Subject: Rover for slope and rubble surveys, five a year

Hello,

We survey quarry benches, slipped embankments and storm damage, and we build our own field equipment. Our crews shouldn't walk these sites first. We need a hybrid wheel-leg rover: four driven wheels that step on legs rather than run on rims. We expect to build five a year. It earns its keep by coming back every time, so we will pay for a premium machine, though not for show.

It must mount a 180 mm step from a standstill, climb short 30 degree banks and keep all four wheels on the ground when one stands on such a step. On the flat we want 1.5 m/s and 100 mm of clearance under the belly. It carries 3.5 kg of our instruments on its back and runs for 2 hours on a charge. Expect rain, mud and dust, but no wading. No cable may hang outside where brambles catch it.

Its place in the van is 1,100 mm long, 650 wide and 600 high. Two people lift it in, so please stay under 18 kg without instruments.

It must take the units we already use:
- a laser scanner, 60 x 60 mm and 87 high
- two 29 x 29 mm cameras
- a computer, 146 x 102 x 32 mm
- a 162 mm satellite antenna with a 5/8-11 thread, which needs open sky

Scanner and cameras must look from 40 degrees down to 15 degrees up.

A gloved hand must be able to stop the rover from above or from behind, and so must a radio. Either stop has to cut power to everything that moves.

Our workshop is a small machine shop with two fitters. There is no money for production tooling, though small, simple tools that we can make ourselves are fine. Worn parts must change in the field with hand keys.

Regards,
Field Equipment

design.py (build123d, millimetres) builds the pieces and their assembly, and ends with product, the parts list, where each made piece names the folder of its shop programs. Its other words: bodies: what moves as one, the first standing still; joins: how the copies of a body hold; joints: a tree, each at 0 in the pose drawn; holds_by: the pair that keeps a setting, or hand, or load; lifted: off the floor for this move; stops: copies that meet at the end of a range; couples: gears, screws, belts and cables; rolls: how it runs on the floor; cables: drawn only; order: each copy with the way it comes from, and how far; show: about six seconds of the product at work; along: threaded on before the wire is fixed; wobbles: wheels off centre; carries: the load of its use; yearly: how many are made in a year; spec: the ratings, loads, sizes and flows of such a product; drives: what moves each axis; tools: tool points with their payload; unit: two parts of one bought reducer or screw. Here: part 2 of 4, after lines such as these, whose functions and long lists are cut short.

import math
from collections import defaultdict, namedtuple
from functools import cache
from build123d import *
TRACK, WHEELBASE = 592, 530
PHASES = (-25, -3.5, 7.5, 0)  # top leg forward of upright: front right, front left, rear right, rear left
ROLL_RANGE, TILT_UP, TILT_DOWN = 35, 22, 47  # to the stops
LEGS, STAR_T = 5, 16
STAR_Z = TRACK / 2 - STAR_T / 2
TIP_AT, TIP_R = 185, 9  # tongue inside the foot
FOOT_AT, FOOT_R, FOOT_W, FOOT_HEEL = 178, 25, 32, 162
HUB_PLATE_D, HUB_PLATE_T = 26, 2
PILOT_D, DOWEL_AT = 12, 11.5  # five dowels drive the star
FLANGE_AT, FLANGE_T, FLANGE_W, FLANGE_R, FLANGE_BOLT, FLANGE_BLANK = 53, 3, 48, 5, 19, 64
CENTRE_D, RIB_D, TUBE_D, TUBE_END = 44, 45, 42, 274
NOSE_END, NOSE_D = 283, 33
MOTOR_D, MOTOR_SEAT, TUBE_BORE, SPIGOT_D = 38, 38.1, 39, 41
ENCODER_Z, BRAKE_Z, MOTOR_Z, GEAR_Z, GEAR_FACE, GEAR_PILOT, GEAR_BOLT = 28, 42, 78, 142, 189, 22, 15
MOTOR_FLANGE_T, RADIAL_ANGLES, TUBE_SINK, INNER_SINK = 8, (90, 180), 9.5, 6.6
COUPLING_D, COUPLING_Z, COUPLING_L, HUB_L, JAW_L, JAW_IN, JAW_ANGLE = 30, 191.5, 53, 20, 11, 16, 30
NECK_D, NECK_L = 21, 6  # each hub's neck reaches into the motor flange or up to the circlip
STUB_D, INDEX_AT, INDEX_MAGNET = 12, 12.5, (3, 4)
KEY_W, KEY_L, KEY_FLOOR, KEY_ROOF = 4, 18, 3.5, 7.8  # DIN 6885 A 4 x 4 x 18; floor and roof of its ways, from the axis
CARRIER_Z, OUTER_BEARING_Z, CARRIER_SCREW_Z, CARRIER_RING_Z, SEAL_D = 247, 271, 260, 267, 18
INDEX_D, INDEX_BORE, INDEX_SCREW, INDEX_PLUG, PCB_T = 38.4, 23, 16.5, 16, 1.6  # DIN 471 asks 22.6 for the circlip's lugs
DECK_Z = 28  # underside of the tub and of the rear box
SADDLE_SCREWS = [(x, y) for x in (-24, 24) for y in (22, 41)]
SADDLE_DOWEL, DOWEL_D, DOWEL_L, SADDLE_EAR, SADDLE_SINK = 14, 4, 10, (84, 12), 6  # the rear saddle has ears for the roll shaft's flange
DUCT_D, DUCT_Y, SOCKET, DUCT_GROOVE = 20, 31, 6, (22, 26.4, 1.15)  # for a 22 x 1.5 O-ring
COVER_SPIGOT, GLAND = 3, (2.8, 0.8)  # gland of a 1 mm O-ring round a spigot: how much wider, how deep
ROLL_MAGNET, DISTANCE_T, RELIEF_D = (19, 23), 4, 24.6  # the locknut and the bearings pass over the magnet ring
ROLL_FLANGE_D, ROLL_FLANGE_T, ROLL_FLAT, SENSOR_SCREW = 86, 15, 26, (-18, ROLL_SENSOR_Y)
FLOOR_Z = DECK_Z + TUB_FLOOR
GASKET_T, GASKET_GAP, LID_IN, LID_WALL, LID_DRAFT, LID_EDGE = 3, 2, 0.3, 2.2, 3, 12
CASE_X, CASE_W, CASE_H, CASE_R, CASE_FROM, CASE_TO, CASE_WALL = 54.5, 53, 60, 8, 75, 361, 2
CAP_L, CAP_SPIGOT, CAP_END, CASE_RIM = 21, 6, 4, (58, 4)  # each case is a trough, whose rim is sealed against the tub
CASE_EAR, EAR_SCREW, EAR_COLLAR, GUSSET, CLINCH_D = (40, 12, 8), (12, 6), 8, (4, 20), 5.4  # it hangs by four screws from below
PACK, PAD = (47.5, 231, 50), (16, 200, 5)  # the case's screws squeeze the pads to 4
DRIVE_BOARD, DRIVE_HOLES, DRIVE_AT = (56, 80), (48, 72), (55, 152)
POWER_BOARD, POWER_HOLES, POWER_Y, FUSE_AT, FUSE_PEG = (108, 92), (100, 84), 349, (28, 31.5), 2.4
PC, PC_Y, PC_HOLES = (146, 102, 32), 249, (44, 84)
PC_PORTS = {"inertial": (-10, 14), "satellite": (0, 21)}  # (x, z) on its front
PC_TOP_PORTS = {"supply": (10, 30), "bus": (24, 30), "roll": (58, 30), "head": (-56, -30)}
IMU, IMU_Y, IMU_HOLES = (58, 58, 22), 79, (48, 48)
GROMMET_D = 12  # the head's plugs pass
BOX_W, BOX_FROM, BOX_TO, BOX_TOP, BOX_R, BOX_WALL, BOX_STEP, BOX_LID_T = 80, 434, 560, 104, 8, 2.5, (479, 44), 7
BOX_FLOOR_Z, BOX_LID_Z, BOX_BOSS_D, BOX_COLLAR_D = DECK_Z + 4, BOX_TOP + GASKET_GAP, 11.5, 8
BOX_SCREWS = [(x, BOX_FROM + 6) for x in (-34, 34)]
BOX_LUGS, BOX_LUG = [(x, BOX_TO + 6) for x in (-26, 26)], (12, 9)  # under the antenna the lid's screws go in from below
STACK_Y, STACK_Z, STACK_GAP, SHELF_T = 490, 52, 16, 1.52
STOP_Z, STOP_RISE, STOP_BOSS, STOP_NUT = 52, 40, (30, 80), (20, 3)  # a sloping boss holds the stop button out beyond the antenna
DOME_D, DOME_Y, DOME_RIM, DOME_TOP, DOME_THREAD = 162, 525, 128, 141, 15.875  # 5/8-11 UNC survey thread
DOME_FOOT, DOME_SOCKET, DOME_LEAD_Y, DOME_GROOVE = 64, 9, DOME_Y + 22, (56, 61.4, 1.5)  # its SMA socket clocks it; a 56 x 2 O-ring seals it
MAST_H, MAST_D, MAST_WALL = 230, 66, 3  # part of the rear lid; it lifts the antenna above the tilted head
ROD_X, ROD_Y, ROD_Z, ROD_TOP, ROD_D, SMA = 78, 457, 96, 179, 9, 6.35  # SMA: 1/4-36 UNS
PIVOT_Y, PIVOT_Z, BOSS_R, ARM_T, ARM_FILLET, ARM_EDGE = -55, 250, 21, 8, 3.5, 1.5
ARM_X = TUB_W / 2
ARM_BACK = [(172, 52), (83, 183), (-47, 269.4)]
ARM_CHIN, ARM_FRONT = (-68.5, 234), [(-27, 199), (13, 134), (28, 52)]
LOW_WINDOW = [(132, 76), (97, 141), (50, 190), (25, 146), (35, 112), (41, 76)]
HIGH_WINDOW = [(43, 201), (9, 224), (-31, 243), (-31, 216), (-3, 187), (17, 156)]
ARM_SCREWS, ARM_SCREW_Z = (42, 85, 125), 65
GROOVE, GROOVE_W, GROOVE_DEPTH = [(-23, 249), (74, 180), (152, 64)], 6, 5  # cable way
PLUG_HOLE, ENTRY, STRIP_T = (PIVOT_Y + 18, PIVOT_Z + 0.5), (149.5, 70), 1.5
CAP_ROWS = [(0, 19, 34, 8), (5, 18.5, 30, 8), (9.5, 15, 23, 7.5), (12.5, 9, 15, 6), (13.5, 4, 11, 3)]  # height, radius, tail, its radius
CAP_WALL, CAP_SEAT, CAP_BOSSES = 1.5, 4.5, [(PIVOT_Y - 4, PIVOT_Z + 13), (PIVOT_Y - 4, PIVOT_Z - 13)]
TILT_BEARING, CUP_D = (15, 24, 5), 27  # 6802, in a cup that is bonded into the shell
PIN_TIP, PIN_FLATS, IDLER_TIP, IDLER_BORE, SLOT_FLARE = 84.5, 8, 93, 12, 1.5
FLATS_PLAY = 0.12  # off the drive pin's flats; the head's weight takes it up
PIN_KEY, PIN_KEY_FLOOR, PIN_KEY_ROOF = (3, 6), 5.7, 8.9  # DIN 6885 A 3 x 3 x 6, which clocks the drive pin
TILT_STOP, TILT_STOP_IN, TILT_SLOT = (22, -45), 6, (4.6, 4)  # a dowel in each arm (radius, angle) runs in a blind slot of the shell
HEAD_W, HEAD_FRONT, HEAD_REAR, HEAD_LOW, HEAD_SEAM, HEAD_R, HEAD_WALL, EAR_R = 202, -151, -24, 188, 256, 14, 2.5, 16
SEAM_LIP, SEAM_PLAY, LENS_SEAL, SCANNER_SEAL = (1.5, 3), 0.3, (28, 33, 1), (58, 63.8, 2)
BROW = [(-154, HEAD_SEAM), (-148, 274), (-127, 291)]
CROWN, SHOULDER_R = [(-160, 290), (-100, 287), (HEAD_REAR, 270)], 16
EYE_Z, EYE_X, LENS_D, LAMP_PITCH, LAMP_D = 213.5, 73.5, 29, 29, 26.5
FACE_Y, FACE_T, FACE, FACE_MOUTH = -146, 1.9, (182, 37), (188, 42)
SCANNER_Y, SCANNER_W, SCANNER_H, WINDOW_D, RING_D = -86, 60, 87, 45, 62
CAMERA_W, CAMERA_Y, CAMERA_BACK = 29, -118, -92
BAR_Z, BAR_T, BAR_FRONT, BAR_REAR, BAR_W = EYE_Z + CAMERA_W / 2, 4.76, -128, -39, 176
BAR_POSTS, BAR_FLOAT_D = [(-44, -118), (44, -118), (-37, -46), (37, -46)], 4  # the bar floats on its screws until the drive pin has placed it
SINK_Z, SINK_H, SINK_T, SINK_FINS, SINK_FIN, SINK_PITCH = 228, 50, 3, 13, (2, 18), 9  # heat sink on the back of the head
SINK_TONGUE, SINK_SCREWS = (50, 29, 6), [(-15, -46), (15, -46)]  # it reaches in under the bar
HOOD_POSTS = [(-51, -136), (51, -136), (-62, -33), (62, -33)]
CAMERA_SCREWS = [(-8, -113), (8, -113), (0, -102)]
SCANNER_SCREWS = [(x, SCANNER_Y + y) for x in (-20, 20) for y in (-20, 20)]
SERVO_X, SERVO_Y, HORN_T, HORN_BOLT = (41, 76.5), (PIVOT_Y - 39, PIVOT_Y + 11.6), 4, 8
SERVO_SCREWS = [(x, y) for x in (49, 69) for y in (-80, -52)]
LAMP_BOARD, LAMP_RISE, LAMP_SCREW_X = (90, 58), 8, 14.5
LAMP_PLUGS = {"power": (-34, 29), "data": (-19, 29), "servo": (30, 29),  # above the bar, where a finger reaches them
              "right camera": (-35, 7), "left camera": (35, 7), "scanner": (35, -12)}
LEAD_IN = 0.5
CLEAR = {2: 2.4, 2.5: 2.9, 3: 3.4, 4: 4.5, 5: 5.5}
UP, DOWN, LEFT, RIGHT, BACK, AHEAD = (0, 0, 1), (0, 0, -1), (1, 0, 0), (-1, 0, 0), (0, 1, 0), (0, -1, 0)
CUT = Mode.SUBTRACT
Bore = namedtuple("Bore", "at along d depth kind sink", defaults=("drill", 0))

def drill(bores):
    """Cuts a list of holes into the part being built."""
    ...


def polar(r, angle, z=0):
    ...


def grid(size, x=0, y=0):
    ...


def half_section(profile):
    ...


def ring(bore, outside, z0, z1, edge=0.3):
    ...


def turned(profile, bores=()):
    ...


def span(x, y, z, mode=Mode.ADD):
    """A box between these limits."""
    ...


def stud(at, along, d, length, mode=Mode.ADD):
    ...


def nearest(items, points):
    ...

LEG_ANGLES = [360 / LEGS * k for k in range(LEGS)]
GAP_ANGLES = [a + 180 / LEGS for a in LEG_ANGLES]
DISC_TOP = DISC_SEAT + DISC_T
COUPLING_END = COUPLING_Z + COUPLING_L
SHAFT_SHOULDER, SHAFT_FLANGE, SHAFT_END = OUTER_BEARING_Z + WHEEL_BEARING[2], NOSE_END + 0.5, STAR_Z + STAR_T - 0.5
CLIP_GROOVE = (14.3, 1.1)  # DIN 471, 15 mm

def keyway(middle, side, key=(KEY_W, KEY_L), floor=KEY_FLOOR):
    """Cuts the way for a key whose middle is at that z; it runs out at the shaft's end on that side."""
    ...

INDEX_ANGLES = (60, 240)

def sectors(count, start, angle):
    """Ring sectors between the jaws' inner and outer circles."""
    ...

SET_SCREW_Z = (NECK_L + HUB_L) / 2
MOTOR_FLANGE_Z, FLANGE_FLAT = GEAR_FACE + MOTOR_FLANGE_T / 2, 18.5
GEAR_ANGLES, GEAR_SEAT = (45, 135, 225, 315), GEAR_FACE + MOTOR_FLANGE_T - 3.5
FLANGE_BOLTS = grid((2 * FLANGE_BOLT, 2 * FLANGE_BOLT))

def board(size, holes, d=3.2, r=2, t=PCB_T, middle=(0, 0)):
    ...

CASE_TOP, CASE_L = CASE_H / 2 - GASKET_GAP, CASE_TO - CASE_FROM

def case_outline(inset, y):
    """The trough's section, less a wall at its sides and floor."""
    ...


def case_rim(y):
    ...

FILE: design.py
@cache
def make_battery_cap():
    under = CASE_TOP - CASE_EAR[2]
    with BuildPart() as part:
        extrude(case_outline(0, 0), CAP_L, dir=BACK)
        fillet([e for e in part.edges().group_by(Axis.Y)[0] if e.center().Z < under], 2)
        for y in (5, 14):  # two grip grooves down the sides
            for side in (1, -1):
                span((side * (CASE_W / 2 - 1.5), side * CASE_W), (y, y + 4), (-CASE_H, CASE_H), CUT)
        case_rim((0, CAP_L))
        extrude(case_outline(CASE_WALL + 0.15, CAP_L), CAP_SPIGOT, dir=BACK)  # bonded into the sleeve; its end stops the pack
        extrude(case_outline(CASE_WALL + 2, CAP_END), CAP_L + CAP_SPIGOT, dir=BACK, mode=CUT)
        with BuildSketch(Plane.XY.offset(under)) as ear:
            Rectangle(*CASE_EAR[:2], align=(Align.CENTER, Align.MAX))
            fillet(ear.vertices().group_by(Axis.Y)[0], EAR_SCREW[1])
        extrude(amount=CASE_EAR[2])
        with BuildSketch(Plane.YZ):
            Polygon((0, under), (1 - CASE_EAR[1], under), (0, under - GUSSET[1]), align=None)
        extrude(amount=GUSSET[0] / 2, both=True)
        for side in (1, -1):
            stud((side * EAR_SCREW[0], -EAR_SCREW[1], CASE_TOP), UP, EAR_COLLAR, GASKET_GAP)  # sets the gasket's squeeze
            stud((side * EAR_SCREW[0], -EAR_SCREW[1], under), UP, CLEAR[4], CASE_H, CUT)
    return part.part


@cache
def make_case_gasket():
    with BuildPart() as part:
        with BuildSketch():
            Rectangle(CASE_RIM[0], CASE_L)
            RectangleRounded(CASE_EAR[0], CASE_L + 2 * CASE_EAR[1], EAR_SCREW[1])
            Rectangle(CASE_W - 2 * CASE_WALL, CASE_L - 2 * CAP_END, mode=CUT)
            with GridLocations(2 * EAR_SCREW[0], CASE_L + 2 * EAR_SCREW[1], 2, 2):
                Circle(EAR_COLLAR / 2 + 0.1, mode=CUT)
        extrude(amount=GASKET_T)
    return part.part


@cache
def make_battery_pad():
    with BuildPart() as part:
        with BuildSketch():
            RectangleRounded(*PAD[:2], 3)
        extrude(amount=PAD[2])
    return part.part


@cache
def make_drive_board():
    return board(DRIVE_BOARD, grid(DRIVE_HOLES))


@cache
def make_power_board():
    with BuildPart() as part:
        add(board(POWER_BOARD, grid(POWER_HOLES)))
        stud((*FUSE_AT, 0), UP, FUSE_PEG, PCB_T, CUT)  # for the peg of the main fuse's holder
    return part.part


@cache
def make_radio_shelf():
    return board(DRIVE_BOARD, grid(DRIVE_HOLES), CLEAR[3], 3, SHELF_T)


def box_outline(inset, z):
    with BuildSketch(Plane.XY.offset(z)) as sketch:
        with Locations((0, (BOX_FROM + BOX_TO) / 2)):
            RectangleRounded(BOX_W - 2 * inset, BOX_TO - BOX_FROM - 2 * inset, BOX_R - inset)
    return sketch.sketch


REAR_SADDLE_SCREWS = [(x, WHEELBASE - y) for x, y in SADDLE_SCREWS]
STACK_SCREWS = grid(DRIVE_HOLES, 0, STACK_Y)
STOP_AXIS = Vector(0, *polar(1, STOP_RISE)[:2])
STOP_SEAT = Vector(0, BOX_TO, STOP_Z) + STOP_AXIS * STOP_BOSS[1]


def box_lugs(z):
    with BuildSketch(Plane.XY.offset(z)) as sketch:
        for x, y in BOX_LUGS:
            with Locations((x, y)):
                Circle(BOX_LUG[0] / 2)
                Rectangle(BOX_LUG[0], y - BOX_TO + 1, align=(Align.CENTER, Align.MAX))
    return sketch.sketch


@cache
def make_rear_box():
    with BuildPart() as part:
        extrude(box_outline(0, DECK_Z), BOX_TOP - DECK_Z, dir=UP)
        span((-BOX_W, BOX_W), (0, BOX_STEP[0]), (0, BOX_STEP[1]), CUT)  # clears the roll housing
        extrude(box_lugs(BOX_TOP), BOX_LUG[1], dir=DOWN)
        with BuildPart():
            stud(STOP_SEAT, -STOP_AXIS, STOP_BOSS[0], STOP_BOSS[1] + STOP_BOSS[0])
            span((-BOX_W, BOX_W), (0, BOX_TO - 1), (0, BOX_TOP), CUT)
        with BuildPart(mode=CUT):
            extrude(box_outline(BOX_WALL, BOX_FLOOR_Z), BOX_TOP, dir=UP)
            span((-BOX_W, BOX_W), (0, BOX_STEP[0] + BOX_WALL), (0, BOX_STEP[1] + BOX_WALL), CUT)
        for x, y in BOX_SCREWS:
            with BuildPart():
                stud((x, y, BOX_TOP), DOWN, BOX_BOSS_D, 12)
                extrude(box_outline(1, DECK_Z), BOX_TOP, dir=UP, mode=Mode.INTERSECT)
            stud((x, y, BOX_TOP), DOWN, 4, 8, CUT)
        for x, y in STACK_SCREWS:
            stud((x, y, STACK_Z), DOWN, 8, STACK_Z - (BOX_STEP[1] + 1 if y < BOX_STEP[0] else BOX_FLOOR_Z))
            stud((x, y, STACK_Z), DOWN, 4, 6, CUT)
        for x, y in REAR_SADDLE_SCREWS:
            stud((x, y, DECK_Z), UP, CLEAR[5], BOX_FLOOR_Z - DECK_Z, CUT)
        drill([Bore((0, WHEELBASE - DUCT_Y, BOX_FLOOR_Z), DOWN, DUCT_D - 2, BOX_FLOOR_Z - DECK_Z, sink=DUCT_D + 1)])
        with BuildPart(mode=CUT):
            stud(STOP_SEAT - STOP_AXIS * 2 * STOP_NUT[1], -STOP_AXIS, STOP_BOSS[0] - 2 * BOX_WALL, STOP_BOSS[1] + STOP_BOSS[0])
            span((-BOX_W, BOX_W), (0, BOX_TO - BOX_WALL - 1), (0, BOX_TOP), CUT)
        stud(STOP_SEAT, -STOP_AXIS, 16.3, 2 * STOP_NUT[1], CUT)
        stud(STOP_SEAT, -STOP_AXIS, STOP_NUT[0] + 0.3, STOP_NUT[1], CUT)
        for x, y in BOX_LUGS:
            stud((x, y, BOX_TOP), DOWN, CLEAR[3], BOX_LUG[1], CUT)
        stud((-BOX_W, ROD_Y, ROD_Z), LEFT, 6.6, 2 * BOX_W, CUT)
    return part.part


@cache
def make_box_gasket():
    with BuildPart() as part:
        with BuildSketch():
            add(box_outline(0, 0) - box_outline(BOX_WALL, 0))
            with Locations(BOX_SCREWS):
                Circle(BOX_BOSS_D / 2)
            add(box_outline(0, 0), mode=Mode.INTERSECT)
            add(box_lugs(0))
            with Locations(BOX_SCREWS + BOX_LUGS):
                Circle(BOX_COLLAR_D / 2 + 0.1, mode=CUT)
        extrude(amount=GASKET_T)
    return part.part


@cache
def make_rear_lid():
    with BuildPart() as part:
        extrude(box_outline(0, BOX_LID_Z), BOX_LID_T, dir=UP)
        fillet(part.edges().group_by(Axis.Z)[-1], 1.5)
        extrude(box_lugs(BOX_LID_Z), BOX_LID_T - 1.5, dir=UP)
        for x, y in BOX_SCREWS + BOX_LUGS:
            stud((x, y, BOX_TOP), UP, BOX_COLLAR_D, GASKET_GAP)  # sets the gasket's squeeze
        for x, y in BOX_SCREWS:
            stud((x, y, BOX_TOP), UP, CLEAR[3], GASKET_GAP + BOX_LID_T, CUT)
        for x, y in BOX_LUGS:
            stud((x, y, BOX_TOP), UP, 4, 6.2, CUT)
        stud((0, DOME_Y, BOX_LID_Z), UP, MAST_D, MAST_H + BOX_LID_T)
        stud((0, DOME_Y, BOX_LID_Z), UP, MAST_D - 2 * MAST_WALL, MAST_H, CUT)
        stud((0, DOME_Y, BOX_LID_Z + MAST_H), UP, 16.3, BOX_LID_T, CUT)
        stud((0, DOME_LEAD_Y, BOX_LID_Z + MAST_H), UP, DOME_SOCKET + 0.4, BOX_LID_T, CUT)
        with BuildSketch(Plane.XY.offset(BOX_LID_Z + MAST_H + BOX_LID_T)), Locations((0, DOME_Y)):
            Circle(DOME_GROOVE[1] / 2)
            Circle(DOME_GROOVE[0] / 2, mode=CUT)
        extrude(amount=-DOME_GROOVE[2], mode=CUT)
    return part.part


# ---------------------------------------------------------------- arms
def arm_outline():
    with BuildSketch() as sketch:
        with BuildLine():
            ThreePointArc(*ARM_BACK)
            ThreePointArc(ARM_BACK[2], (PIVOT_Y - BOSS_R, PIVOT_Z), ARM_CHIN)
            Line(ARM_CHIN, ARM_FRONT[0])
            ThreePointArc(*ARM_FRONT)
            Line(ARM_FRONT[2], ARM_BACK[0])
        make_face()
        fillet(nearest(sketch.vertices(), [ARM_BACK[0], ARM_FRONT[2]]), ARM_FILLET)
        fillet(nearest(sketch.vertices(), ARM_FRONT[:1]), BOSS_R)
        for points in (LOW_WINDOW, HIGH_WINDOW):
            with BuildSketch(mode=CUT) as window:
                with BuildLine():
                    ThreePointArc(*points[:3])
                    Line(*points[2:4])
                    ThreePointArc(*points[3:])
                    Line(points[5], points[0])
                make_face()
                fillet(window.vertices(), ARM_FILLET)
    return sketch.sketch


STOP_PIN = Vector(PIVOT_Y, PIVOT_Z) + Vector(polar(*TILT_STOP))


def arm_bores(side):
    inner, outer = side * ARM_X, side * (ARM_X + ARM_T)
    return [Bore((inner, PIVOT_Y, PIVOT_Z), (side, 0, 0), TILT_BEARING[0], ARM_T, "ream", TILT_BEARING[0] + 2 * LEAD_IN),
            Bore((inner, STOP_PIN.X, STOP_PIN.Y), (side, 0, 0), DOWEL_D + 0.1, TILT_STOP_IN, "flat"),
            *[Bore((inner, y, z), (side, 0, 0), d, depth, kind) for y, z in CAP_BOSSES for d, depth, kind in ((3.2, ARM_T, "drill"), (6, CAP_SEAT, "flat"))],
            *[Bore((outer, y, ARM_SCREW_Z), (-side, 0, 0), CLEAR[4], ARM_T, sink=9) for y in ARM_SCREWS]]


@cache
def arm_plate():
    """What both arms share, on the left."""
    with BuildPart() as part:
        extrude(Plane.YZ.offset(ARM_X) * arm_outline(), ARM_T, dir=LEFT)
        fillet(part.faces().sort_by(Axis.X)[-1].edges(), ARM_EDGE)
        drill(arm_bores(1))
    return part.part


@cache
def make_left_arm():
    with BuildPart() as part:
        add(arm_plate())
        span((ARM_X, ARM_X + ARM_T), (PIVOT_Y, PIVOT_Y + PIN_KEY_ROOF), (PIVOT_Z - PIN_KEY[0] / 2, PIVOT_Z + PIN_KEY[0] / 2), CUT)
    return part.part


@cache
def make_right_arm():
    with BuildPart() as part:
        add(arm_plate())
        mirror(about=Plane.YZ, mode=Mode.REPLACE)
        with BuildSketch(Plane.YZ.offset(-ARM_X)):
            with BuildLine(mode=Mode.PRIVATE) as way:
                ThreePointArc(*GROOVE)
            SlotArc(way.edge(), GROOVE_W)
            with Locations(ENTRY):
                Circle(GROMMET_D / 2 + 1.5)
        extrude(amount=GROOVE_DEPTH, dir=RIGHT, mode=CUT)
        with BuildSketch(Plane.YZ.offset(-ARM_X)):
            SlotCenterPoint(((PLUG_HOLE[0] + GROOVE[0][0]) / 2, GROOVE[0][1]), GROOVE[0], GROOVE_W + 0.8)
            with Locations(PLUG_HOLE):
                Circle(GROMMET_D / 2)
        extrude(amount=ARM_T, dir=RIGHT, mode=CUT)
    return part.part


@cache
def make_groove_strip():
    """Closes the groove over the cables; it is cut wider than the groove, and stuck in with silicone."""
    with BuildPart() as part:
        with BuildSketch():
            with BuildLine(mode=Mode.PRIVATE) as way:
                ThreePointArc(*GROOVE)
            SlotArc(way.edge().trim(0.04, 0.92), GROOVE_W + 0.6)
        extrude(amount=STRIP_T)
    return part.part


def cap_form(wall):
    """A teardrop dome over the pivot, on z = 0 with its tail toward +x."""
    sections = []
    for height, r, tail, end in CAP_ROWS:
        r, end = r - wall, end - wall
        a = math.degrees(math.acos((r - end) / tail))
        (x0, y0, _), (x1, y1, _) = polar(r, a), polar(end, a)
        with BuildSketch(Plane.XY.offset(height - wall)) as sketch:
            with BuildLine():
                ThreePointArc((x0, y0), (-r, 0), (x0, -y0))
                Line((x0, -y0), (tail + x1, -y1))
                ThreePointArc((tail + x1, -y1), (tail + end, 0), (tail + x1, y1))
                Line((tail + x1, y1), (x0, y0))
            make_face()
        sections.append(sketch.sketch.face())
    with BuildPart() as part:
        loft(sections)
    return part.part


@cache
def make_arm_cap():
    with BuildPart() as part:
        add(cap_form(0))
        add(cap_form(CAP_WALL), mode=CUT)
        for y, z in CAP_BOSSES:
            with BuildPart():
                stud((y - PIVOT_Y, z - PIVOT_Z, 0), UP, 6.5, 12)
                add(cap_form(CAP_WALL / 2), mode=Mode.INTERSECT)
            stud((y - PIVOT_Y, z - PIVOT_Z, 0), UP, 2.3, 7.5, CUT)
    return part.part


PIN_COLLAR, PIN_END, PIN_SEAT = HEAD_W / 2 - 0.5, ARM_X + ARM_T - 0.5, TILT_BEARING[0] - 0.02
PIN_KEY_AT = ARM_X + ARM_T / 2
PIN_OUTSIDE = [(PIN_SEAT, PIN_COLLAR), (TILT_BEARING[0] + 2.5, PIN_COLLAR), (TILT_BEARING[0] + 2.5, ARM_X), (TILT_BEARING[0] + 0.04, ARM_X), (TILT_BEARING[0] + 0.04, PIN_END, 0.5)]
IDLER_PIN = [(IDLER_BORE, IDLER_TIP, 0.3), (PIN_SEAT, IDLER_TIP, 0.5), *PIN_OUTSIDE, (IDLER_BORE, PIN_END, 0.5)]
DRIVE_PIN = [(0, PIN_TIP), (PIN_SEAT, PIN_TIP, 0.5), *PIN_OUTSIDE, (0, PIN_END)]
HORN_FACE = SERVO_X[1] + HORN_T
ADAPTER_END, PIN_SHOULDER = HORN_FACE + 9.5, HORN_FACE + 10.5
HORN_ADAPTER = [(0, HORN_FACE), (22, HORN_FACE, 0.3), (22, ADAPTER_END, 0.3), (0, ADAPTER_END)]
HORN_ANGLES = (22.5, 157.5, 202.5, 337.5)
HORN_SEAT = HORN_FACE + 5
HORN_BORES = [Bore(polar(HORN_BOLT, a, ADAPTER_END), DOWN, d, depth, kind) for a in HORN_ANGLES for d, depth, kind in ((2.2, 9.5, "drill"), (4.1, 4.5, "flat"))]


@cache
def make_idler_pin():
    return turned(IDLER_PIN)


@cache
def make_drive_pin():
    with BuildPart() as part:
        revolve(half_section(DRIVE_PIN), Axis.Z)
        for side in (1, -1):  # two flats for the horn adapter's slot
            span((side * (PIN_FLATS - FLATS_PLAY) / 2, side * 10), (-10, 10), (0, PIN_SHOULDER), CUT)
        keyway(PIN_KEY_AT, 1, PIN_KEY, PIN_KEY_FLOOR)
    return part.part


def adapter_slot():
    """Flared at both ends, so that it finds the drive pin's flats."""
    with BuildSketch() as sketch:
        half, straight = PIN_FLATS / 2, TILT_BEARING[0] / 2 - 1
        side = [(half, straight), (half + SLOT_FLARE, straight + 2 * SLOT_FLARE), (half + SLOT_FLARE, 16)]
        side = [(x, -y) for x, y in side[::-1]] + side
        Polygon(*side, *[(-x, -y) for x, y in side], align=None)
    return sketch.sketch


@cache
def make_horn_adapter():
    with BuildPart() as part:
        revolve(half_section(HORN_ADAPTER), Axis.Z)
        extrude(Pos(0, 0, PIN_TIP - 0.5) * adapter_slot(), ARM_T, dir=UP, mode=CUT)
        drill(HORN_BORES)
    return part.part


# ---------------------------------------------------------------- head
# The head is splash-proof: a lip inside the hood's seam, seals round lenses and scanner, and two weep holes in its floor
def shell_form(wall, top):
    with BuildPart() as part:
        span((wall - HEAD_W / 2, HEAD_W / 2 - wall), (HEAD_FRONT + wall, HEAD_REAR - wall), (HEAD_LOW + wall, top))
        fillet([e for e in part.edges() if e.center().Y > HEAD_FRONT + 5 and e.center().Z < top - 1], HEAD_R - wall)
        if not wall:
            fillet([e for e in part.edges().group_by(Axis.Y)[0] if e.center().Z < top - 1], 2.4)
    return part.part


@cache
def hood_form(wall):
    """The hood as a solid that runs on below the seam, less a wall all round."""
    half, low = HEAD_W / 2 - wall, HEAD_SEAM - 20
    with BuildPart() as part:
        with BuildSketch(Plane.YZ):
            with BuildLine():
                crown = [(y, z - wall) for y, z in CROWN]
                ThreePointArc(*crown)
                Polyline(crown[2], (crown[2][0], low), (crown[0][0], low), crown[0])
            make_face()
        extrude(amount=half, both=True)
        fillet(part.edges().filter_by(GeomType.CIRCLE), SHOULDER_R - wall)
        with BuildSketch(Plane.YZ):
            with BuildLine():
                brow = [(y + wall, z - wall * k / 2) for k, (y, z) in enumerate(BROW)]
                ThreePointArc(*brow)
                Polyline(brow[2], (brow[2][0], 300), (-170, 300), (-170, low), (brow[0][0], low), brow[0])
            make_face()
        extrude(amount=HEAD_W, both=True, mode=CUT)
        with BuildSketch(Plane.XY.offset(low)) as plan:
            with Locations((0, HEAD_REAR - wall)):
                Rectangle(2 * half + 0.02, 200, align=(Align.CENTER, Align.MAX))
            fillet(plan.vertices().group_by(Axis.Y)[-1], HEAD_R - wall)
        extrude(amount=80, mode=Mode.INTERSECT)
    return part.part


def face_outline(size, y):
    with BuildSketch(Plane.XZ.offset(-y)) as sketch:
        with Locations((0, EYE_Z)):
            SlotOverall(*size)
    return sketch.sketch


BEARING_X = PIN_COLLAR - TILT_BEARING[2]
HEAD_FLOOR, HOOD_SEAT = HEAD_LOW + HEAD_WALL, HEAD_LOW + 10
CUP_BORE = TILT_BEARING[1] - 2
BEARING_CUP = [(CUP_BORE, BEARING_X - 1), (CUP_D, BEARING_X - 1, 0.5), (CUP_D, HEAD_W / 2), (TILT_BEARING[1] + 0.02, HEAD_W / 2, 0.4), (TILT_BEARING[1] + 0.02, BEARING_X), (CUP_BORE, BEARING_X)]


@cache
def make_bearing_cup():
    return turned(BEARING_CUP)


def head_plan(inset, z):
    with BuildSketch(Plane.XY.offset(z)) as sketch:
        with Locations((0, (HEAD_FRONT + HEAD_REAR) / 2)):
            Rectangle(HEAD_W - 2 * inset, HEAD_REAR - HEAD_FRONT - 2 * inset)
        fillet(sketch.vertices().group_by(Axis.Y)[-1], HEAD_R - inset)
    return sketch.sketch


def tilt_slot(width, x):
    """The way of an arm's dowel in the shell; the dowel meets its ends."""
    r, angle = TILT_STOP
    play = math.degrees((TILT_SLOT[0] - DOWEL_D) / 2 / r)
    with BuildSketch(Plane.YZ.offset(x)) as sketch:
        with BuildLine(mode=Mode.PRIVATE) as way:
            CenterArc((PIVOT_Y, PIVOT_Z), r, angle - TILT_DOWN + play, TILT_UP + TILT_DOWN - 2 * play)
        SlotArc(way.edge(), width)
    return sketch.sketch


def seam_lip():
    """Stands up inside the hood, all round and over the bearings' ears."""
    outer, high = HEAD_WALL + SEAM_PLAY, SEAM_LIP[1]
    with BuildPart() as part:
        span((-HEAD_W, HEAD_W), (HEAD_FRONT + outer, 0), (HEAD_SEAM, HEAD_SEAM + high))
        extrude(head_plan(outer + SEAM_LIP[0], HEAD_SEAM), high, dir=UP, mode=CUT)
        for side in (1, -1):
            stud((side * HEAD_W / 2, PIVOT_Y, PIVOT_Z), (-side, 0, 0), 2 * EAR_R + 5, 8)
        add(hood_form(outer), mode=Mode.INTERSECT)
        span((-HEAD_W, HEAD_W), (-200, 0), (HEAD_LOW, HEAD_SEAM), CUT)
        extrude(head_plan(HEAD_WALL / 2, HEAD_SEAM) - head_plan(outer + SEAM_LIP[0], HEAD_SEAM), high, dir=DOWN)
    return part.part


@cache
def make_head_shell():
    ledge = FACE_Y + FACE_T
    with BuildPart() as part:
        add(shell_form(0, HEAD_SEAM))
        add(shell_form(HEAD_WALL, HEAD_SEAM + 1), mode=CUT)
        extrude(face_outline((FACE_MOUTH[0] + 2, FACE_MOUTH[1] + 2), HEAD_FRONT + 1), ledge + 1 - HEAD_FRONT, dir=BACK)
        loft([face_outline(FACE_MOUTH, HEAD_FRONT).face(), face_outline((FACE[0] + 0.6, FACE[1] + 0.6), FACE_Y).face()], mode=CUT)
        extrude(face_outline((FACE[0] + 0.6, FACE[1] + 0.6), FACE_Y), FACE_T, dir=BACK, mode=CUT)
        extrude(face_outline((FACE[0] - 5, FACE[1] - 6), ledge), 5, dir=BACK, mode=CUT)
        span((-LAMP_BOARD[0] / 2, LAMP_BOARD[0] / 2), (ledge, ledge + 5), (EYE_Z, HEAD_SEAM), CUT)  # the reflectors lift out with the bar
        add(seam_lip())
        for side in (1, -1):
            stud((side * HEAD_W / 2, PIVOT_Y, PIVOT_Z), (-side, 0, 0), 2 * EAR_R, 8)
            with BuildPart():
                extrude(tilt_slot(TILT_SLOT[0] + 2 * HEAD_WALL, side * HEAD_W / 2), TILT_SLOT[1] + HEAD_WALL, dir=(-side, 0, 0))
                add(shell_form(HEAD_WALL / 2, HEAD_SEAM), mode=Mode.INTERSECT)
            extrude(tilt_slot(TILT_SLOT[0], side * HEAD_W / 2), TILT_SLOT[1], dir=(-side, 0, 0), mode=CUT)
            stud((side * (BEARING_X - 1), PIVOT_Y, PIVOT_Z), (side, 0, 0), CUP_D + 0.3, 10, CUT)
            stud((side * 90, PIVOT_Y, PIVOT_Z), (side, 0, 0), CUP_BORE - 1, 10, CUT)
            stud((side * EYE_X, ledge, EYE_Z), BACK, LENS_SEAL[1] + 0.6, 5, CUT)
            stud((side * 35, ledge + 4, HEAD_LOW), UP, 2, HEAD_WALL, CUT)  # weep hole
        span((-SINK_TONGUE[0] / 2 - 0.3, SINK_TONGUE[0] / 2 + 0.3), (HEAD_REAR - HEAD_WALL, HEAD_REAR), (BAR_Z - SINK_TONGUE[2] - 0.3, BAR_Z + 0.3), CUT)
        for x, y in BAR_POSTS:
            stud((x, y, HEAD_FLOOR), UP, 9, BAR_Z - HEAD_FLOOR)
            stud((x, y, BAR_Z), DOWN, 4, 8, CUT)
        for x, y in HOOD_POSTS:
            with BuildPart():
                stud((x, y, HOOD_SEAT), DOWN, 10, HOOD_SEAT - HEAD_LOW)
                add(shell_form(HEAD_WALL / 2, HEAD_SEAM), mode=Mode.INTERSECT)
            stud((x, y, HOOD_SEAT), DOWN, CLEAR[3], 3, CUT)
            stud((x, y, HOOD_SEAT - 3), DOWN, 6.5, HOOD_SEAT - HEAD_LOW, CUT)
        stud((0, SCANNER_Y, HEAD_LOW), UP, RING_D + 0.8, HEAD_WALL, CUT)
    return part.part


@cache
def make_hood():
    with BuildPart() as part:
        add(hood_form(0))
        add(hood_form(HEAD_WALL), mode=CUT)
        span((-HEAD_W, HEAD_W), (-200, 0), (HEAD_LOW, HEAD_SEAM), CUT)
        span((-HEAD_W / 2 + 1, HEAD_W / 2 - 1), (BROW[0][0] + 1.5, HEAD_FRONT + HEAD_WALL), (HEAD_SEAM, HEAD_SEAM + 2))  # closes the brow over the shell
        for side in (1, -1):
            stud((side * (HEAD_W / 2 + 1), PIVOT_Y, PIVOT_Z), (-side, 0, 0), 2 * EAR_R + 0.6, 10, CUT)
        for x, y in HOOD_POSTS:
            stud((x, y, HOOD_SEAT), UP, 8, HEAD_SEAM - HOOD_SEAT)
            with BuildPart():
                stud((x, y, HEAD_SEAM), UP, 8, 40)
                add(hood_form(HEAD_WALL / 2), mode=Mode.INTERSECT)
            stud((x, y, HOOD_SEAT), UP, 4, 8, CUT)
    return part.part


SINK_W, SINK_ROOT = (SINK_FINS - 1) * SINK_PITCH + SINK_FIN[0], HEAD_REAR + SINK_T
SINK_BORES = [Bore((x, y, BAR_Z), DOWN, 3, SINK_TONGUE[2], "tap through") for x, y in SINK_SCREWS]


@cache
def make_heat_sink():
    """Takes the heat of scanner, cameras and servo from the bar, and is bonded over its slot in the shell."""
    with BuildPart() as part:
        span((-SINK_W / 2, SINK_W / 2), (HEAD_REAR, SINK_ROOT), (SINK_Z - SINK_H / 2, SINK_Z + SINK_H / 2))
        with Locations((0, SINK_ROOT, SINK_Z)), GridLocations(SINK_PITCH, 1, SINK_FINS, 1):
            Box(*SINK_FIN, SINK_H, align=(Align.CENTER, Align.MIN, Align.CENTER))
        span((-SINK_TONGUE[0] / 2, SINK_TONGUE[0] / 2), (HEAD_REAR - SINK_TONGUE[1], HEAD_REAR), (BAR_Z - SINK_TONGUE[2], BAR_Z))
        drill(SINK_BORES)
    return part.part


def washer(bore, outside, thick):
    with BuildPart() as part:
        with BuildSketch():
            Circle(outside / 2)
            Circle(bore / 2, mode=CUT)
        extrude(amount=thick)
    return part.part


@cache
def make_lens_seal():
    return washer(*LENS_SEAL)


@cache
def make_scanner_seal():
    return washer(*SCANNER_SEAL)


LAMPS = (-LAMP_PITCH, 0, LAMP_PITCH)


@cache
def make_face_plate():
    with BuildPart() as part:
        with BuildSketch():
            SlotOverall(*FACE)
            with Locations((-EYE_X, 0), (EYE_X, 0)):
                Circle(LENS_D / 2 + 0.2, mode=CUT)
            with Locations([(x, 0) for x in LAMPS]):
                Circle(LAMP_D / 2 + 0.2, mode=CUT)
        extrude(amount=FACE_T)
    return part.part


BAR_TOP = BAR_Z + BAR_T
CAMERA_BOLTS = [(s * EYE_X + x, y) for s in (-1, 1) for x, y in CAMERA_SCREWS]
BAR_BORES = [*[Bore((x, y, BAR_TOP), DOWN, CLEAR[3], BAR_T) for x, y in CAMERA_BOLTS + SCANNER_SCREWS],
             *[Bore((x, y, BAR_TOP), DOWN, BAR_FLOAT_D, BAR_T) for x, y in BAR_POSTS + SINK_SCREWS],
             *[Bore((x, y, BAR_TOP), DOWN, CLEAR[2.5], BAR_T) for x, y in SERVO_SCREWS],
             *[Bore((x, BAR_FRONT, BAR_Z + BAR_T / 2), BACK, 2, 5.5, "tap") for x in (-LAMP_SCREW_X, LAMP_SCREW_X)]]


def bar_outline():
    with BuildSketch() as sketch:
        half = BAR_W / 2
        Polygon((-half, BAR_FRONT), (half, BAR_FRONT), (half, -94), (SERVO_X[1], -94), (SERVO_X[1], BAR_REAR), (-45, BAR_REAR), (-45, -94), (-half, -94), align=None)
        fillet(sketch.vertices(), 4)
        with Locations((0, SCANNER_Y)):
            RectangleRounded(26, 56, 6, mode=CUT)
    return sketch.sketch


@cache
def make_camera_bar():
    with BuildPart() as part:
        extrude(Pos(0, 0, BAR_Z) * bar_outline(), BAR_T, dir=UP)
        drill(BAR_BORES)
    return part.part


LAMP_HOLES = [(x, BAR_Z + BAR_T / 2 - EYE_Z) for x in (-LAMP_SCREW_X, LAMP_SCREW_X)]


@cache
def make_lamp_board():
    return board(LAMP_BOARD, LAMP_HOLES, 2.2, middle=(0, LAMP_RISE))


# ---------------------------------------------------------------- standard parts
HEADS = {"ISO4762": {2: (3.8, 2, 1.5), 2.5: (4.5, 2.5, 2), 3: (5.5, 3, 2.5), 4: (7, 4, 3), 5: (8.5, 5, 4)},  # across, high, key
         "ISO7380": {3: (5.7, 1.65, 2), 4: (7.6, 2.2, 2.5), 5: (9.5, 2.75, 3)},
         "ISO10642": {3: (6.72, 1.86, 2), 4: (8.96, 2.48, 2.5)},
         "ISO4026": {4: (4, 0, 2)}}


@cache
def screw(standard, d, length):
    across, high, key = HEADS[standard][d]
    head = {"ISO4762": [(d, 0), (across, 0), (across, high, 0.1 * d), (0, high)],
            "ISO7380": [(d, 0), (across, 0), (across, 0.15 * high), (0.9 * across, 0.4 * high), (0.7 * across, 0.75 * high), (0.42 * across, high), (0, high)],
            "ISO10642": [(d, -high), (across, 0), (0, 0)],
            "ISO4026": [(d, 0), (0, 0)]}[standard]
    with BuildPart() as part:
        revolve(half_section([(0, -length), (d, -length, 0.11 * d), *head]), Axis.Z)
        with BuildSketch(Plane.XY.offset(head[-1][1])):
            RegularPolygon(key / 2, 6, major_radius=False)
        extrude(amount=-0.55 * (high or d), mode=CUT)
    return part.part


@cache
def tapping_screw():
    with BuildPart() as part:
        revolve(half_section([(0, -9.5), (0.6, -9.5), (2.9, -7.2), (2.9, 0), (5.5, 0), (5.5, 1.4), (3.6, 2.4), (0, 2.4)]), Axis.Z)
        span((-1.4, 1.4), (-0.3, 0.3), (1.2, 3), CUT)
        span((-0.3, 0.3), (-1.4, 1.4), (1.2, 3), CUT)
    return part.part


@cache
def nut(d, flats, high):
    with BuildPart() as part:
        with BuildSketch():
            RegularPolygon(flats / 2, 6, major_radius=False)
            Circle(d / 2, mode=CUT)
        extrude(amount=high)
    return part.part


@cache
def nylon_nut():
    with BuildPart() as part:
        add(nut(4, 7, 3.2))
        revolve(half_section([(4, 3.2), (6.6, 3.2), (6.6, 5, 0.5), (4, 5)]), Axis.Z)
    return part.part


@cache
def clinch_nut():
    return turned([(4, -0.9), (CLINCH_D, -0.9), (CLINCH_D, 0), (7.9, 0), (7.9, 2), (4, 2)])


@cache
def bush(bore, outside, z0, z1):
    return turned([(bore, z0), (outside, z0), (outside, z1), (bore, z1)])


@cache
def pin(d, length):
    return turned([(0, 0), (d, 0, 0.1 * d), (d, length, 0.1 * d), (0, length)])


@cache
def parallel_key(width, length, floor):
    """Lies in its way on a shaft along z, with its middle at z = 0."""
    with BuildPart() as part:
        with BuildSketch(Plane.YZ.offset(floor)):
            SlotOverall(length, width, rotation=90)
        extrude(amount=width)
    return part.part


@cache
def bearing_ring(size, outer):
    bore, outside, width = size
    race = bore + (outside - bore) * 0.32
    return turned(ring(race + 0.5, outside, 0, width) if outer else ring(bore, race, 0, width))


@cache
def o_ring(bore, cord):
    with BuildPart() as part:
        Torus((bore + cord) / 2, cord / 2)
    return part.part


@cache
def lip_seal(bore, outside, width):
    return turned([(outside, 0, 0.2), (outside, width, 0.2), (bore + 0.6, width), (bore - 0.3, 1), (bore + 1.2, 0.6), (bore + 2, width - 1), (outside - 2, width - 1), (outside - 2, 0)])


@cache
def circlip():
    """DIN 471, 15 mm: a back of 2.2, and lugs of 3.6 with holes for the pliers."""
    groove = CLIP_GROOVE[0] / 2
    with BuildPart() as part:
        with BuildSketch():
            Circle(groove + 3.6)
            Rectangle(2 * groove, 10, align=(Align.MIN, Align.CENTER), mode=Mode.INTERSECT)
            Circle(groove + 2.2)
            Circle(groove, mode=CUT)
            Rectangle(2 * groove, 2, align=(Align.MIN, Align.CENTER), mode=CUT)
            with Locations(polar(groove + 1.8, 19), polar(groove + 1.8, -19)):
                Circle(0.85, mode=CUT)
        extrude(amount=1)
    return part.part


@cache
def locknut():
    with BuildPart() as part:
        revolve(half_section([(25, -7), (38, -7), (38, -1.5), (32, 0), (25, 0)]), Axis.Z)  # its narrow face, on z = 0, is the one that bears
        with PolarLocations(19, 4):
            Box(4, 5, 20, mode=CUT)
    return part.part


@cache
def hex_spacer():
    with BuildPart() as part:
        add(nut(3, 5.5, STACK_GAP))
        stud((0, 0, -6), UP, 3, STACK_GAP - 1)
    return part.part


# ---------------------------------------------------------------- bought units
@cache
def motor_case():
    return turned([(6.1, MOTOR_Z), (MOTOR_D, MOTOR_Z, 0.8), (MOTOR_D, GEAR_Z), (6.1, GEAR_Z), (6.1, GEAR_Z - 6), (34, GEAR_Z - 6), (34, MOTOR_Z + 12), (6.1, MOTOR_Z + 12)])


@cache
def motor_rotor():
    return turned([(0, ENCODER_Z + 4), (6, ENCODER_Z + 4), (6, MOTOR_Z + 13), (14, MOTOR_Z + 13), (14, MOTOR_Z + 19), (33, MOTOR_Z + 19, 1), (33, GEAR_Z - 8, 1), (6, GEAR_Z - 8),
                   (6, GEAR_Z + 2), (9, GEAR_Z + 2), (9, GEAR_Z + 10), (0, GEAR_Z + 10)])


@cache
def motor_encoder():
    return turned([(0, ENCODER_Z), (32, ENCODER_Z, 1), (32, BRAKE_Z), (7, BRAKE_Z), (7, ENCODER_Z + 3), (0, ENCODER_Z + 3)])


@cache
def motor_brake():
    return turned(ring(7, 36, BRAKE_Z, MOTOR_Z))


@cache
def gearhead_case():
    return turned([(12, GEAR_Z), (MOTOR_D, GEAR_Z), (MOTOR_D, GEAR_FACE, 0.3), (GEAR_PILOT, GEAR_FACE), (GEAR_PILOT, GEAR_FACE + 2, 0.3), (STUB_D + 0.06, GEAR_FACE + 2),
                   (STUB_D + 0.06, GEAR_FACE - 14), (32, GEAR_FACE - 14), (32, GEAR_Z + 2), (12, GEAR_Z + 2)],
                  [Bore(polar(GEAR_BOLT, a, GEAR_FACE), DOWN, 3, 7) for a in GEAR_ANGLES])


@cache
def gearhead_output():
    with BuildPart() as part:
        revolve(half_section([(0, GEAR_Z + 11), (9.6, GEAR_Z + 11), (9.6, GEAR_Z + 2.1), (31, GEAR_Z + 2.1), (31, GEAR_FACE - 14.1), (STUB_D - 0.02, GEAR_FACE - 14.1),
                              (STUB_D - 0.02, COUPLING_Z + HUB_L, 0.5), (0, COUPLING_Z + HUB_L)]), Axis.Z)
        keyway(COUPLING_Z + HUB_L / 2, 1)
    return part.part

@cache
def spider():
    with BuildPart() as part:
        with BuildSketch():
            add(sectors(6, JAW_ANGLE, JAW_ANGLE))
            Circle(JAW_IN / 2)
            Circle(4, mode=CUT)
        extrude(amount=COUPLING_L - 2 * HUB_L - 0.4)
    return part.part


@cache
def grommet(hole, wall, lead, barb=0.75):
    """Its collar lies on z = 0 and closes on the lead; its barb catches behind the wall."""
    return turned([(lead, 0), (hole - 1.2, -wall - 1.5), (hole - 0.5, -wall - 1.5), (hole + 2 * barb, -wall), (hole, -wall), (hole, 0), (hole + 3, 0), (hole + 3, 1.5, 0.5), (lead, 1.5, 0.5)])


@cache
def read_head():
    with BuildPart() as part:
        with BuildSketch(Plane.XY.offset(FLOOR_Z)):
            Circle(8)
            SlotCenterPoint((SENSOR_SCREW[0] / 2, 0), (0, 0), 9)
            with Locations((SENSOR_SCREW[0], 0)):
                Circle(CLEAR[3] / 2, mode=CUT)
        extrude(amount=3)
        stud((0, 0, FLOOR_Z), DOWN, 10, FLOOR_Z - ROLL_MAGNET[1] / 2 - 0.5)
    return part.part


def socket(at, along):
    """A round socket that takes a lead's keyed plug."""
    stud(at, along, 6.5, 5)
    stud(at, along, 3.6, 5, CUT)


def unit_box(size, holes=(), r=3):
    with BuildPart() as part:
        with BuildSketch():
            RectangleRounded(*size[:2], r)
        extrude(amount=size[2])
        drill([Bore((x, y, 0), UP, 3, 7) for x, y in holes])
    return part.part


@cache
def battery():
    return unit_box(PACK, r=2)


@cache
def computer():
    with BuildPart() as part:
        add(unit_box(PC, grid(PC_HOLES)))
        with Locations((0, 0, PC[2])), GridLocations(8, 1, 15, 1):
            Box(5, PC[1], 10, mode=CUT)
        for x, z in PC_PORTS.values():
            socket((x, -PC[1] / 2, z), AHEAD)
        for x, y in PC_TOP_PORTS.values():
            stud((x, y, PC[2]), DOWN, 8, 6)
            socket((x, y, PC[2]), UP)
    return part.part


@cache
def inertial_unit():
    with BuildPart() as part:
        add(unit_box(IMU, grid(IMU_HOLES)))
        x, z = PC_PORTS["inertial"]
        socket((x, IMU[1] / 2, z), BACK)
    return part.part


@cache
def radio_module(width, length):
    return unit_box((width, length, 8), r=1)


@cache
def panel_part(body):
    """A switch or socket with an M12 x 1 barrel; the panel's face is z = 0."""
    return turned([(0, -22), (10.5, -22), (10.5, -9), (12, -9), (12, 0), (17, 0), (17, 2.5, 0.5), (body, 2.5), (body, 10, 1), (0, 10)])


@cache
def socket_cap():
    return turned([(12, 2.5), (16, 2.5, 0.5), (16, 12.5, 1), (0, 12.5), (0, 10.5), (12, 10.5)])


@cache
def stop_button():
    """For a 16 mm panel hole (IEC 60947-5-1)."""
    return turned([(0, -22), (14.5, -22), (14.5, -9), (16, -9), (16, 0), (21, 0), (21, 3), (12, 3), (12, 9), (26, 9, 1), (26, 16, 3), (0, 16)])


@cache
def rod_antenna():
    """The panel's face is z = 0; the rod stands along +x."""
    reach = ROD_X - BOX_W / 2
    with BuildPart() as part:
        revolve(half_section([(0, -8), (SMA, -8), (SMA, 0), (ROD_D + 1, 0), (ROD_D + 1, reach + ROD_D / 2 + 1, 1.5), (0, reach + ROD_D / 2 + 1)]), Axis.Z)
        with Locations(Plane((0, 0, reach), z_dir=LEFT)):
            high = ROD_TOP - ROD_Z  # a sleeve at the knee and a cap at the tip
            add(turned([(0, 0), (ROD_D + 0.8, 0), (ROD_D + 0.8, 24, 0.5), (ROD_D - 0.5, 24), (ROD_D - 1.5, high - 6), (ROD_D - 0.5, high - 6), (ROD_D - 0.5, high, 1), (0, high)]))
    return part.part


DOME_Z = BOX_LID_Z + BOX_LID_T


@cache
def satellite_antenna():
    with BuildPart() as part:
        with BuildSketch(Plane.XZ):
            with BuildLine():
                r, crown = DOME_D / 2, (DOME_D / 2 - 14, DOME_TOP - 4)
                Polyline((0, DOME_TOP), (0, DOME_Z + 14), (DOME_THREAD / 2, DOME_Z + 14), (DOME_THREAD / 2, DOME_Z), (DOME_FOOT / 2, DOME_Z), (DOME_FOOT / 2 + 4, DOME_RIM - 10), (r - 5, DOME_RIM - 7), (r, DOME_RIM - 5), (r, DOME_RIM - 1))
                ThreePointArc((r, DOME_RIM - 1), (r - 4.5, DOME_RIM + 5.5), crown)
                ThreePointArc(crown, (crown[0] / 2, DOME_TOP - 1), (0, DOME_TOP))
            make_face()
        revolve(axis=Axis.Z)
        stud((0, DOME_LEAD_Y - DOME_Y, DOME_Z), DOWN, DOME_SOCKET, BOX_LID_T)
        stud((0, DOME_LEAD_Y - DOME_Y, BOX_LID_Z), DOWN, SMA, 6)
    return part.part


@cache
def antenna_stud():
    with BuildPart() as part:
        add(nut(1, 24, 3))
        stud((0, 0, 0), UP, DOME_THREAD, 23)
    return part.part


@cache
def servo_case():
    with BuildPart() as part:
        span(SERVO_X, SERVO_Y, (BAR_TOP, 2 * PIVOT_Z - BAR_TOP))
        fillet(part.edges().filter_by(Axis.X), 4)
        stud((SERVO_X[1], PIVOT_Y, PIVOT_Z), RIGHT, 8.06, 10, CUT)
        drill([Bore((x, y, BAR_TOP), UP, 2.5, 5) for x, y in SERVO_SCREWS])
    return part.part


@cache
def servo_horn():
    return turned([(0, SERVO_X[1] - 9.9), (8, SERVO_X[1] - 9.9), (8, SERVO_X[1] + 0.2), (22, SERVO_X[1] + 0.2), (22, HORN_FACE), (0, HORN_FACE)],
                  [Bore(polar(HORN_BOLT, a, HORN_FACE), DOWN, 2, HORN_T) for a in HORN_ANGLES])


@cache
def camera():
    """With a C-mount: 1 inch, 32 threads to the inch."""
    with BuildPart() as part:
        span((-CAMERA_W / 2, CAMERA_W / 2), (CAMERA_Y, CAMERA_BACK), (EYE_Z - CAMERA_W / 2, BAR_Z))
        stud((0, CAMERA_Y, EYE_Z), AHEAD, 28, 4)
        socket((0, CAMERA_BACK, EYE_Z + LAMP_PLUGS["left camera"][1]), BACK)
        stud((0, CAMERA_Y - 4, EYE_Z), BACK, 25.4, 4.5, CUT)
        drill([Bore((x, y, BAR_Z), DOWN, 3, 4.5) for x, y in CAMERA_SCREWS])
    return part.part


LENS_L = CAMERA_Y - 4 - FACE_Y + 0.5


@cache
def lens():
    return turned([(0, -4), (25.4, -4), (25.4, 0), (LENS_D, 0), (LENS_D, LENS_L, 0.4), (26, LENS_L), (24, LENS_L - 1.5), (19, LENS_L - 1.5), (17, LENS_L - 3.5), (14, LENS_L - 3.5),
                   (10, LENS_L - 2.3), (5, LENS_L - 1.6), (0, LENS_L - 1.4)])


LAMP_Y = BAR_FRONT - PCB_T


@cache
def reflector():
    high = LAMP_Y - FACE_Y - FACE_T - 0.5
    return turned([(9, 0), (14, 0), (21, 6), (LAMP_D, high - 3), (LAMP_D, high), (LAMP_D - 2, high), (22, high - 5), (17, 5.5), (9, 1.5)])


SCANNER_LOW = BAR_Z - SCANNER_H


@cache
def scanner_body():
    with BuildPart() as part:
        with BuildSketch(Plane.XY.offset(BAR_Z)):
            RectangleRounded(SCANNER_W, SCANNER_W, 5)
        extrude(amount=HEAD_FLOOR + 0.5 - BAR_Z)
        revolve(half_section([(0, SCANNER_LOW + 13), (WINDOW_D, SCANNER_LOW + 13), (WINDOW_D + 2, HEAD_LOW + 0.5), (SCANNER_W - 1, HEAD_LOW + 0.5), (SCANNER_W - 1, BAR_Z - 9), (0, BAR_Z - 9)]), Axis.Z)
        revolve(half_section([(0, SCANNER_LOW), (RING_D - 1, SCANNER_LOW, 1), (RING_D - 1, SCANNER_LOW + 4.5), (WINDOW_D, SCANNER_LOW + 4.5), (WINDOW_D, SCANNER_LOW + 13), (0, SCANNER_LOW + 13)]), Axis.Z)
        socket((SCANNER_W / 2, 4, EYE_Z + LAMP_PLUGS["scanner"][1]), LEFT)
        drill([Bore((x, y - SCANNER_Y, BAR_Z), DOWN, 3, 7) for x, y in SCANNER_SCREWS])
    return part.part


@cache
def scanner_cap():
    return turned([(WINDOW_D, SCANNER_LOW + 4.5), (RING_D, SCANNER_LOW + 4.5), (RING_D, SCANNER_LOW + 13, 1), (WINDOW_D, SCANNER_LOW + 13)])


# ---------------------------------------------------------------- stance: a foot of every wheel is on the floor
WHEELS = [("front right", -1, 0), ("front left", 1, 0), ("rear right", -1, WHEELBASE), ("rear left", 1, WHEELBASE)]


def on(frame, at=(0, 0, 0), up=UP, x=None):
    return frame * Plane(at, x_dir=x, z_dir=up).location


def point(frame, at):
    return [round(v, 3) for v in (frame * Pos(at)).position]


def way(frame, direction):
    return [round(v, 7) for v in (frame * Pos(direction)).position - frame.position]


def wheel_frame(chassis, k):
    return on(chassis * Pos(0, WHEELS[k][2], 0) * Rot(PHASES[k], 0, 0), up=(WHEELS[k][1], 0, 0), x=UP)


def stance():
    lift = nod = lean = twist = 0
    for _ in range(12):
        front = Pos(0, 0, lift) * Rot(nod, 0, 0) * Rot(0, lean, 0)
        rear = front * Rot(0, twist, 0)
        wheels = [wheel_frame(chassis, k) for k, chassis in enumerate((front, front, rear, rear))]
        a, b, c, d = [min(point(w, polar(FOOT_AT, angle, (TRACK + s * FOOT_W) / 2))[2] for angle in LEG_ANGLES for s in (-1, 1))
                      - FOOT_R * math.sqrt(1 - way(w, UP)[2] ** 2) for w in wheels]
        lift -= (a + b) / 2
        nod -= math.degrees((c + d - a - b) / 2 / WHEELBASE)
        lean += math.degrees((b - a) / TRACK)
        twist += math.degrees((d - c - b + a) / TRACK)
    return front, rear, twist


FRONT, REAR, TWIST = stance()
CHASSIS = {"front": FRONT, "rear": REAR, "head": FRONT}

# ---------------------------------------------------------------- where every copy goes, what joins it, and when it is put in
PLACES, BODIES, JOINS, SCREWS = defaultdict(list), defaultdict(list), [], {}
SCREW_NAMES = {"ISO4762": "Cap screw", "ISO7380": "Button screw", "ISO10642": "Countersunk screw", "ISO4026": "Set screw"}


def fit(piece, body, *places):
    """Places copies of a piece on a body, and gives their names."""
    names = [f"{piece}-{len(PLACES[piece]) + k + 1}" for k in range(len(places))]
    PLACES[piece] += places
    BODIES[body] += names
    return names


def join(names, to, how):
    JOINS.extend([name, to[0], how] for name in names)
    return names


def put(names, frame=None, direction=None, travel=None, **more):
    return {"put": names, **({"from": way(frame, direction), "travel": travel} if direction else {}), **more}


def group(name, steps, frame=None, direction=None, travel=None, **more):
    return [{"group": name, "steps": steps}, put(["@" + name], frame, direction, travel, **more)]


def screws(size, body, frame, points, out=UP):
    """The step that drives screws of one size; out points from the work to their heads."""
    name = f"{SCREW_NAMES[size[0]]} M{size[1]}x{size[2]}"
    SCREWS[name] = f"{size[0]} M{size[1]}x{size[2]}"
    return put(fit(name, body, *[on(frame, p, out) for p in points]), frame, out, size[2] + 6)


def inserts(d, body, frame, points, out, host):
    return put(join(fit(f"Insert M{d}", body, *[on(frame, p, out) for p in points]), host, "press"), frame, out, 10)


def bearing(name, at, inner_body, shaft, outer_body, housing, how="press"):
    inner, outer = fit(name + " inner ring", inner_body, at), fit(name + " outer ring", outer_body, at)
    for rings, seat in ((inner, shaft), (outer, housing)):
        if seat:
            join(rings, seat, how)
    return inner + outer


def at_z(points, z):
    return [(x, y, z) for x, y in points]


def drive_frame(k):
    """The radial screws, at 90 and 180 degrees, face back and down on both sides."""
    _, side, y = WHEELS[k]
    return on((REAR if y else FRONT) * Pos(0, y, 0), up=(side, 0, 0), x=AHEAD if side > 0 else UP)


def build_drive(k):
    name, side, y = WHEELS[k]
    body, wheel = "rear" if y else "front", name + " wheel"
    fixed, turning = drive_frame(k), wheel_frame(CHASSIS[body], k)
    inner_hub, outer_hub = turning * Pos(0, 0, COUPLING_Z) * Rot(0, 0, 60), turning * Pos(0, 0, COUPLING_END) * Rot(180, 0, 0)
    key = lambda hub: put(fit("Key", wheel, hub * Pos(0, 0, HUB_L / 2)), hub, LEFT, 10)
    set_screw = lambda hub: screws(("ISO4026", 4, 6), wheel, hub, [(KEY_FLOOR + KEY_W + 6, 0, SET_SCREW_Z)], LEFT)
    side_screws = lambda z: [screws(("ISO10642", 4, 8), body, fixed, [polar((TUBE_D + HEADS["ISO10642"][4][0] - TUBE_SINK) / 2, a, z)], polar(1, a)) for a in RADIAL_ANGLES]
    motor = [put(fit("Motor stator", body, fixed) + fit("Motor rotor", name + " rotor", fixed) + fit("Motor encoder", body, fixed) + fit("Motor brake", body, fixed)
                 + fit("Gearhead case", body, fixed) + fit("Gearhead output", wheel, turning * Rot(0, 0, 60))),
             key(inner_hub), put(fit("Motor flange", body, fixed), fixed, UP, 30),
             screws(("ISO4762", 3, 10), body, fixed, [polar(GEAR_BOLT, a, GEAR_SEAT) for a in GEAR_ANGLES]),
             put(fit("Coupling hub", wheel, inner_hub), fixed, UP, 30), set_screw(inner_hub),
             put(fit("Coupling spider", wheel, turning * Pos(0, 0, COUPLING_Z + HUB_L + 0.2)), fixed, UP, 20)]
    housing, shaft, hub = fit("Bearing carrier", body, fixed), fit("Wheel shaft", wheel, turning), fit("Coupling hub", wheel, outer_hub)
    dowels = join(fit("Dowel", wheel, *[turning * Pos(polar(DOWEL_AT, a, SHAFT_FLANGE)) for a in GAP_ANGLES]), shaft, "press")
    magnet = join(fit("Index magnet", wheel, outer_hub * Pos(polar(INDEX_AT, 180, NECK_L))), hub, "glue")
    carrier = [put(housing),
               put(bearing("Wheel bearing", fixed * Pos(0, 0, OUTER_BEARING_Z), wheel, shaft, body, housing), fixed, UP, 20),
               put(join(fit("Wheel seal", body, fixed * Pos(0, 0, NOSE_END - 4)), housing, "press"), fixed, UP, 10),
               *group(name + " shaft", [put(shaft), put(dowels, fixed, UP, 25)], fixed, UP, 68),
               put(bearing("Wheel bearing", fixed * Pos(0, 0, CARRIER_Z), wheel, shaft, body, housing), fixed, DOWN, 35),
               put(fit("Circlip", wheel, turning * Pos(0, 0, CARRIER_Z - 1)), fixed, DOWN, 30),
               key(outer_hub), put(fit("Index board", body, fixed * Pos(0, 0, CARRIER_Z) * Rot(180, 0, 0)), fixed, DOWN, 30),
               screws(("ISO4762", 2, 6), body, fixed, [polar(INDEX_SCREW, a, CARRIER_Z - PCB_T) for a in INDEX_ANGLES], DOWN),
               put(fit("Carrier O-ring", body, fixed * Pos(0, 0, CARRIER_RING_Z + 1)), fixed, DOWN, 50),
               *group(name + " hub", [put(hub), put(magnet, fixed, UP, 12)], fixed, DOWN, 30), set_screw(outer_hub)]
    steps = [put(fit("Axle tube", body, fixed)),
             *group(name + " motor", motor, fixed, UP, 251), *side_screws(MOTOR_FLANGE_Z),
             *group(name + " carrier", carrier, fixed, UP, 70), *side_screws(CARRIER_SCREW_Z),
             put(fit("Flange O-ring", body, fixed * Pos(0, 0, FLANGE_AT - GLAND[1] / 2)), fixed, DOWN, 25)]
    nuts = fit("Lock nut M4", body, *[on(fixed, (x, y, FLANGE_AT - FLANGE_T), DOWN, (y, -x, 0)) for x, y in FLANGE_BOLTS])
    return [*group(name + " drive", steps, fixed, UP, 30), screws(("ISO4762", 4, 12), body, fixed, at_z(FLANGE_BOLTS, FLANGE_AT + FLANGE_T)),
            *[put([one], path=[way(fixed, (0, 0, -8)), way(fixed, (x, y, 0))]) for one, (x, y) in zip(nuts, FLANGE_BOLTS)]]


FEET = {}


def build_wheel(k):
    name, _, y = WHEELS[k]
    wheel, frame = name + " wheel", wheel_frame(REAR if y else FRONT, k)
    legs = [frame * Pos(0, 0, TRACK / 2) * Rot(0, 0, a) for a in LEG_ANGLES]
    FEET[wheel] = fit("Foot", wheel, *legs)
    steps = [put(fit("Leg star", wheel, frame * Pos(0, 0, STAR_Z))),
             *[put([foot], leg, LEFT, 45) for foot, leg in zip(FEET[wheel], legs)],
             put(fit("Foot disc", wheel, *[leg * Pos(TIP_AT, 0, 0) for leg in legs]), frame, UP, 15),
             put(fit("Foot nut", wheel, *[leg * Pos(TIP_AT, 0, 0) * Rot(180, 0, 0) for leg in legs]), frame, DOWN, 30),
             screws(("ISO10642", 3, 16), wheel, frame, [polar(TIP_AT, a, TRACK / 2 + DISC_TOP) for a in LEG_ANGLES])]
    return [*group(wheel, steps, frame, UP, 30), put(fit("Hub plate", wheel, frame * Pos(0, 0, STAR_Z + STAR_T)), frame, UP, 10),
            screws(("ISO7380", 5, 12), wheel, frame, [(0, 0, STAR_Z + STAR_T + HUB_PLATE_T)])]
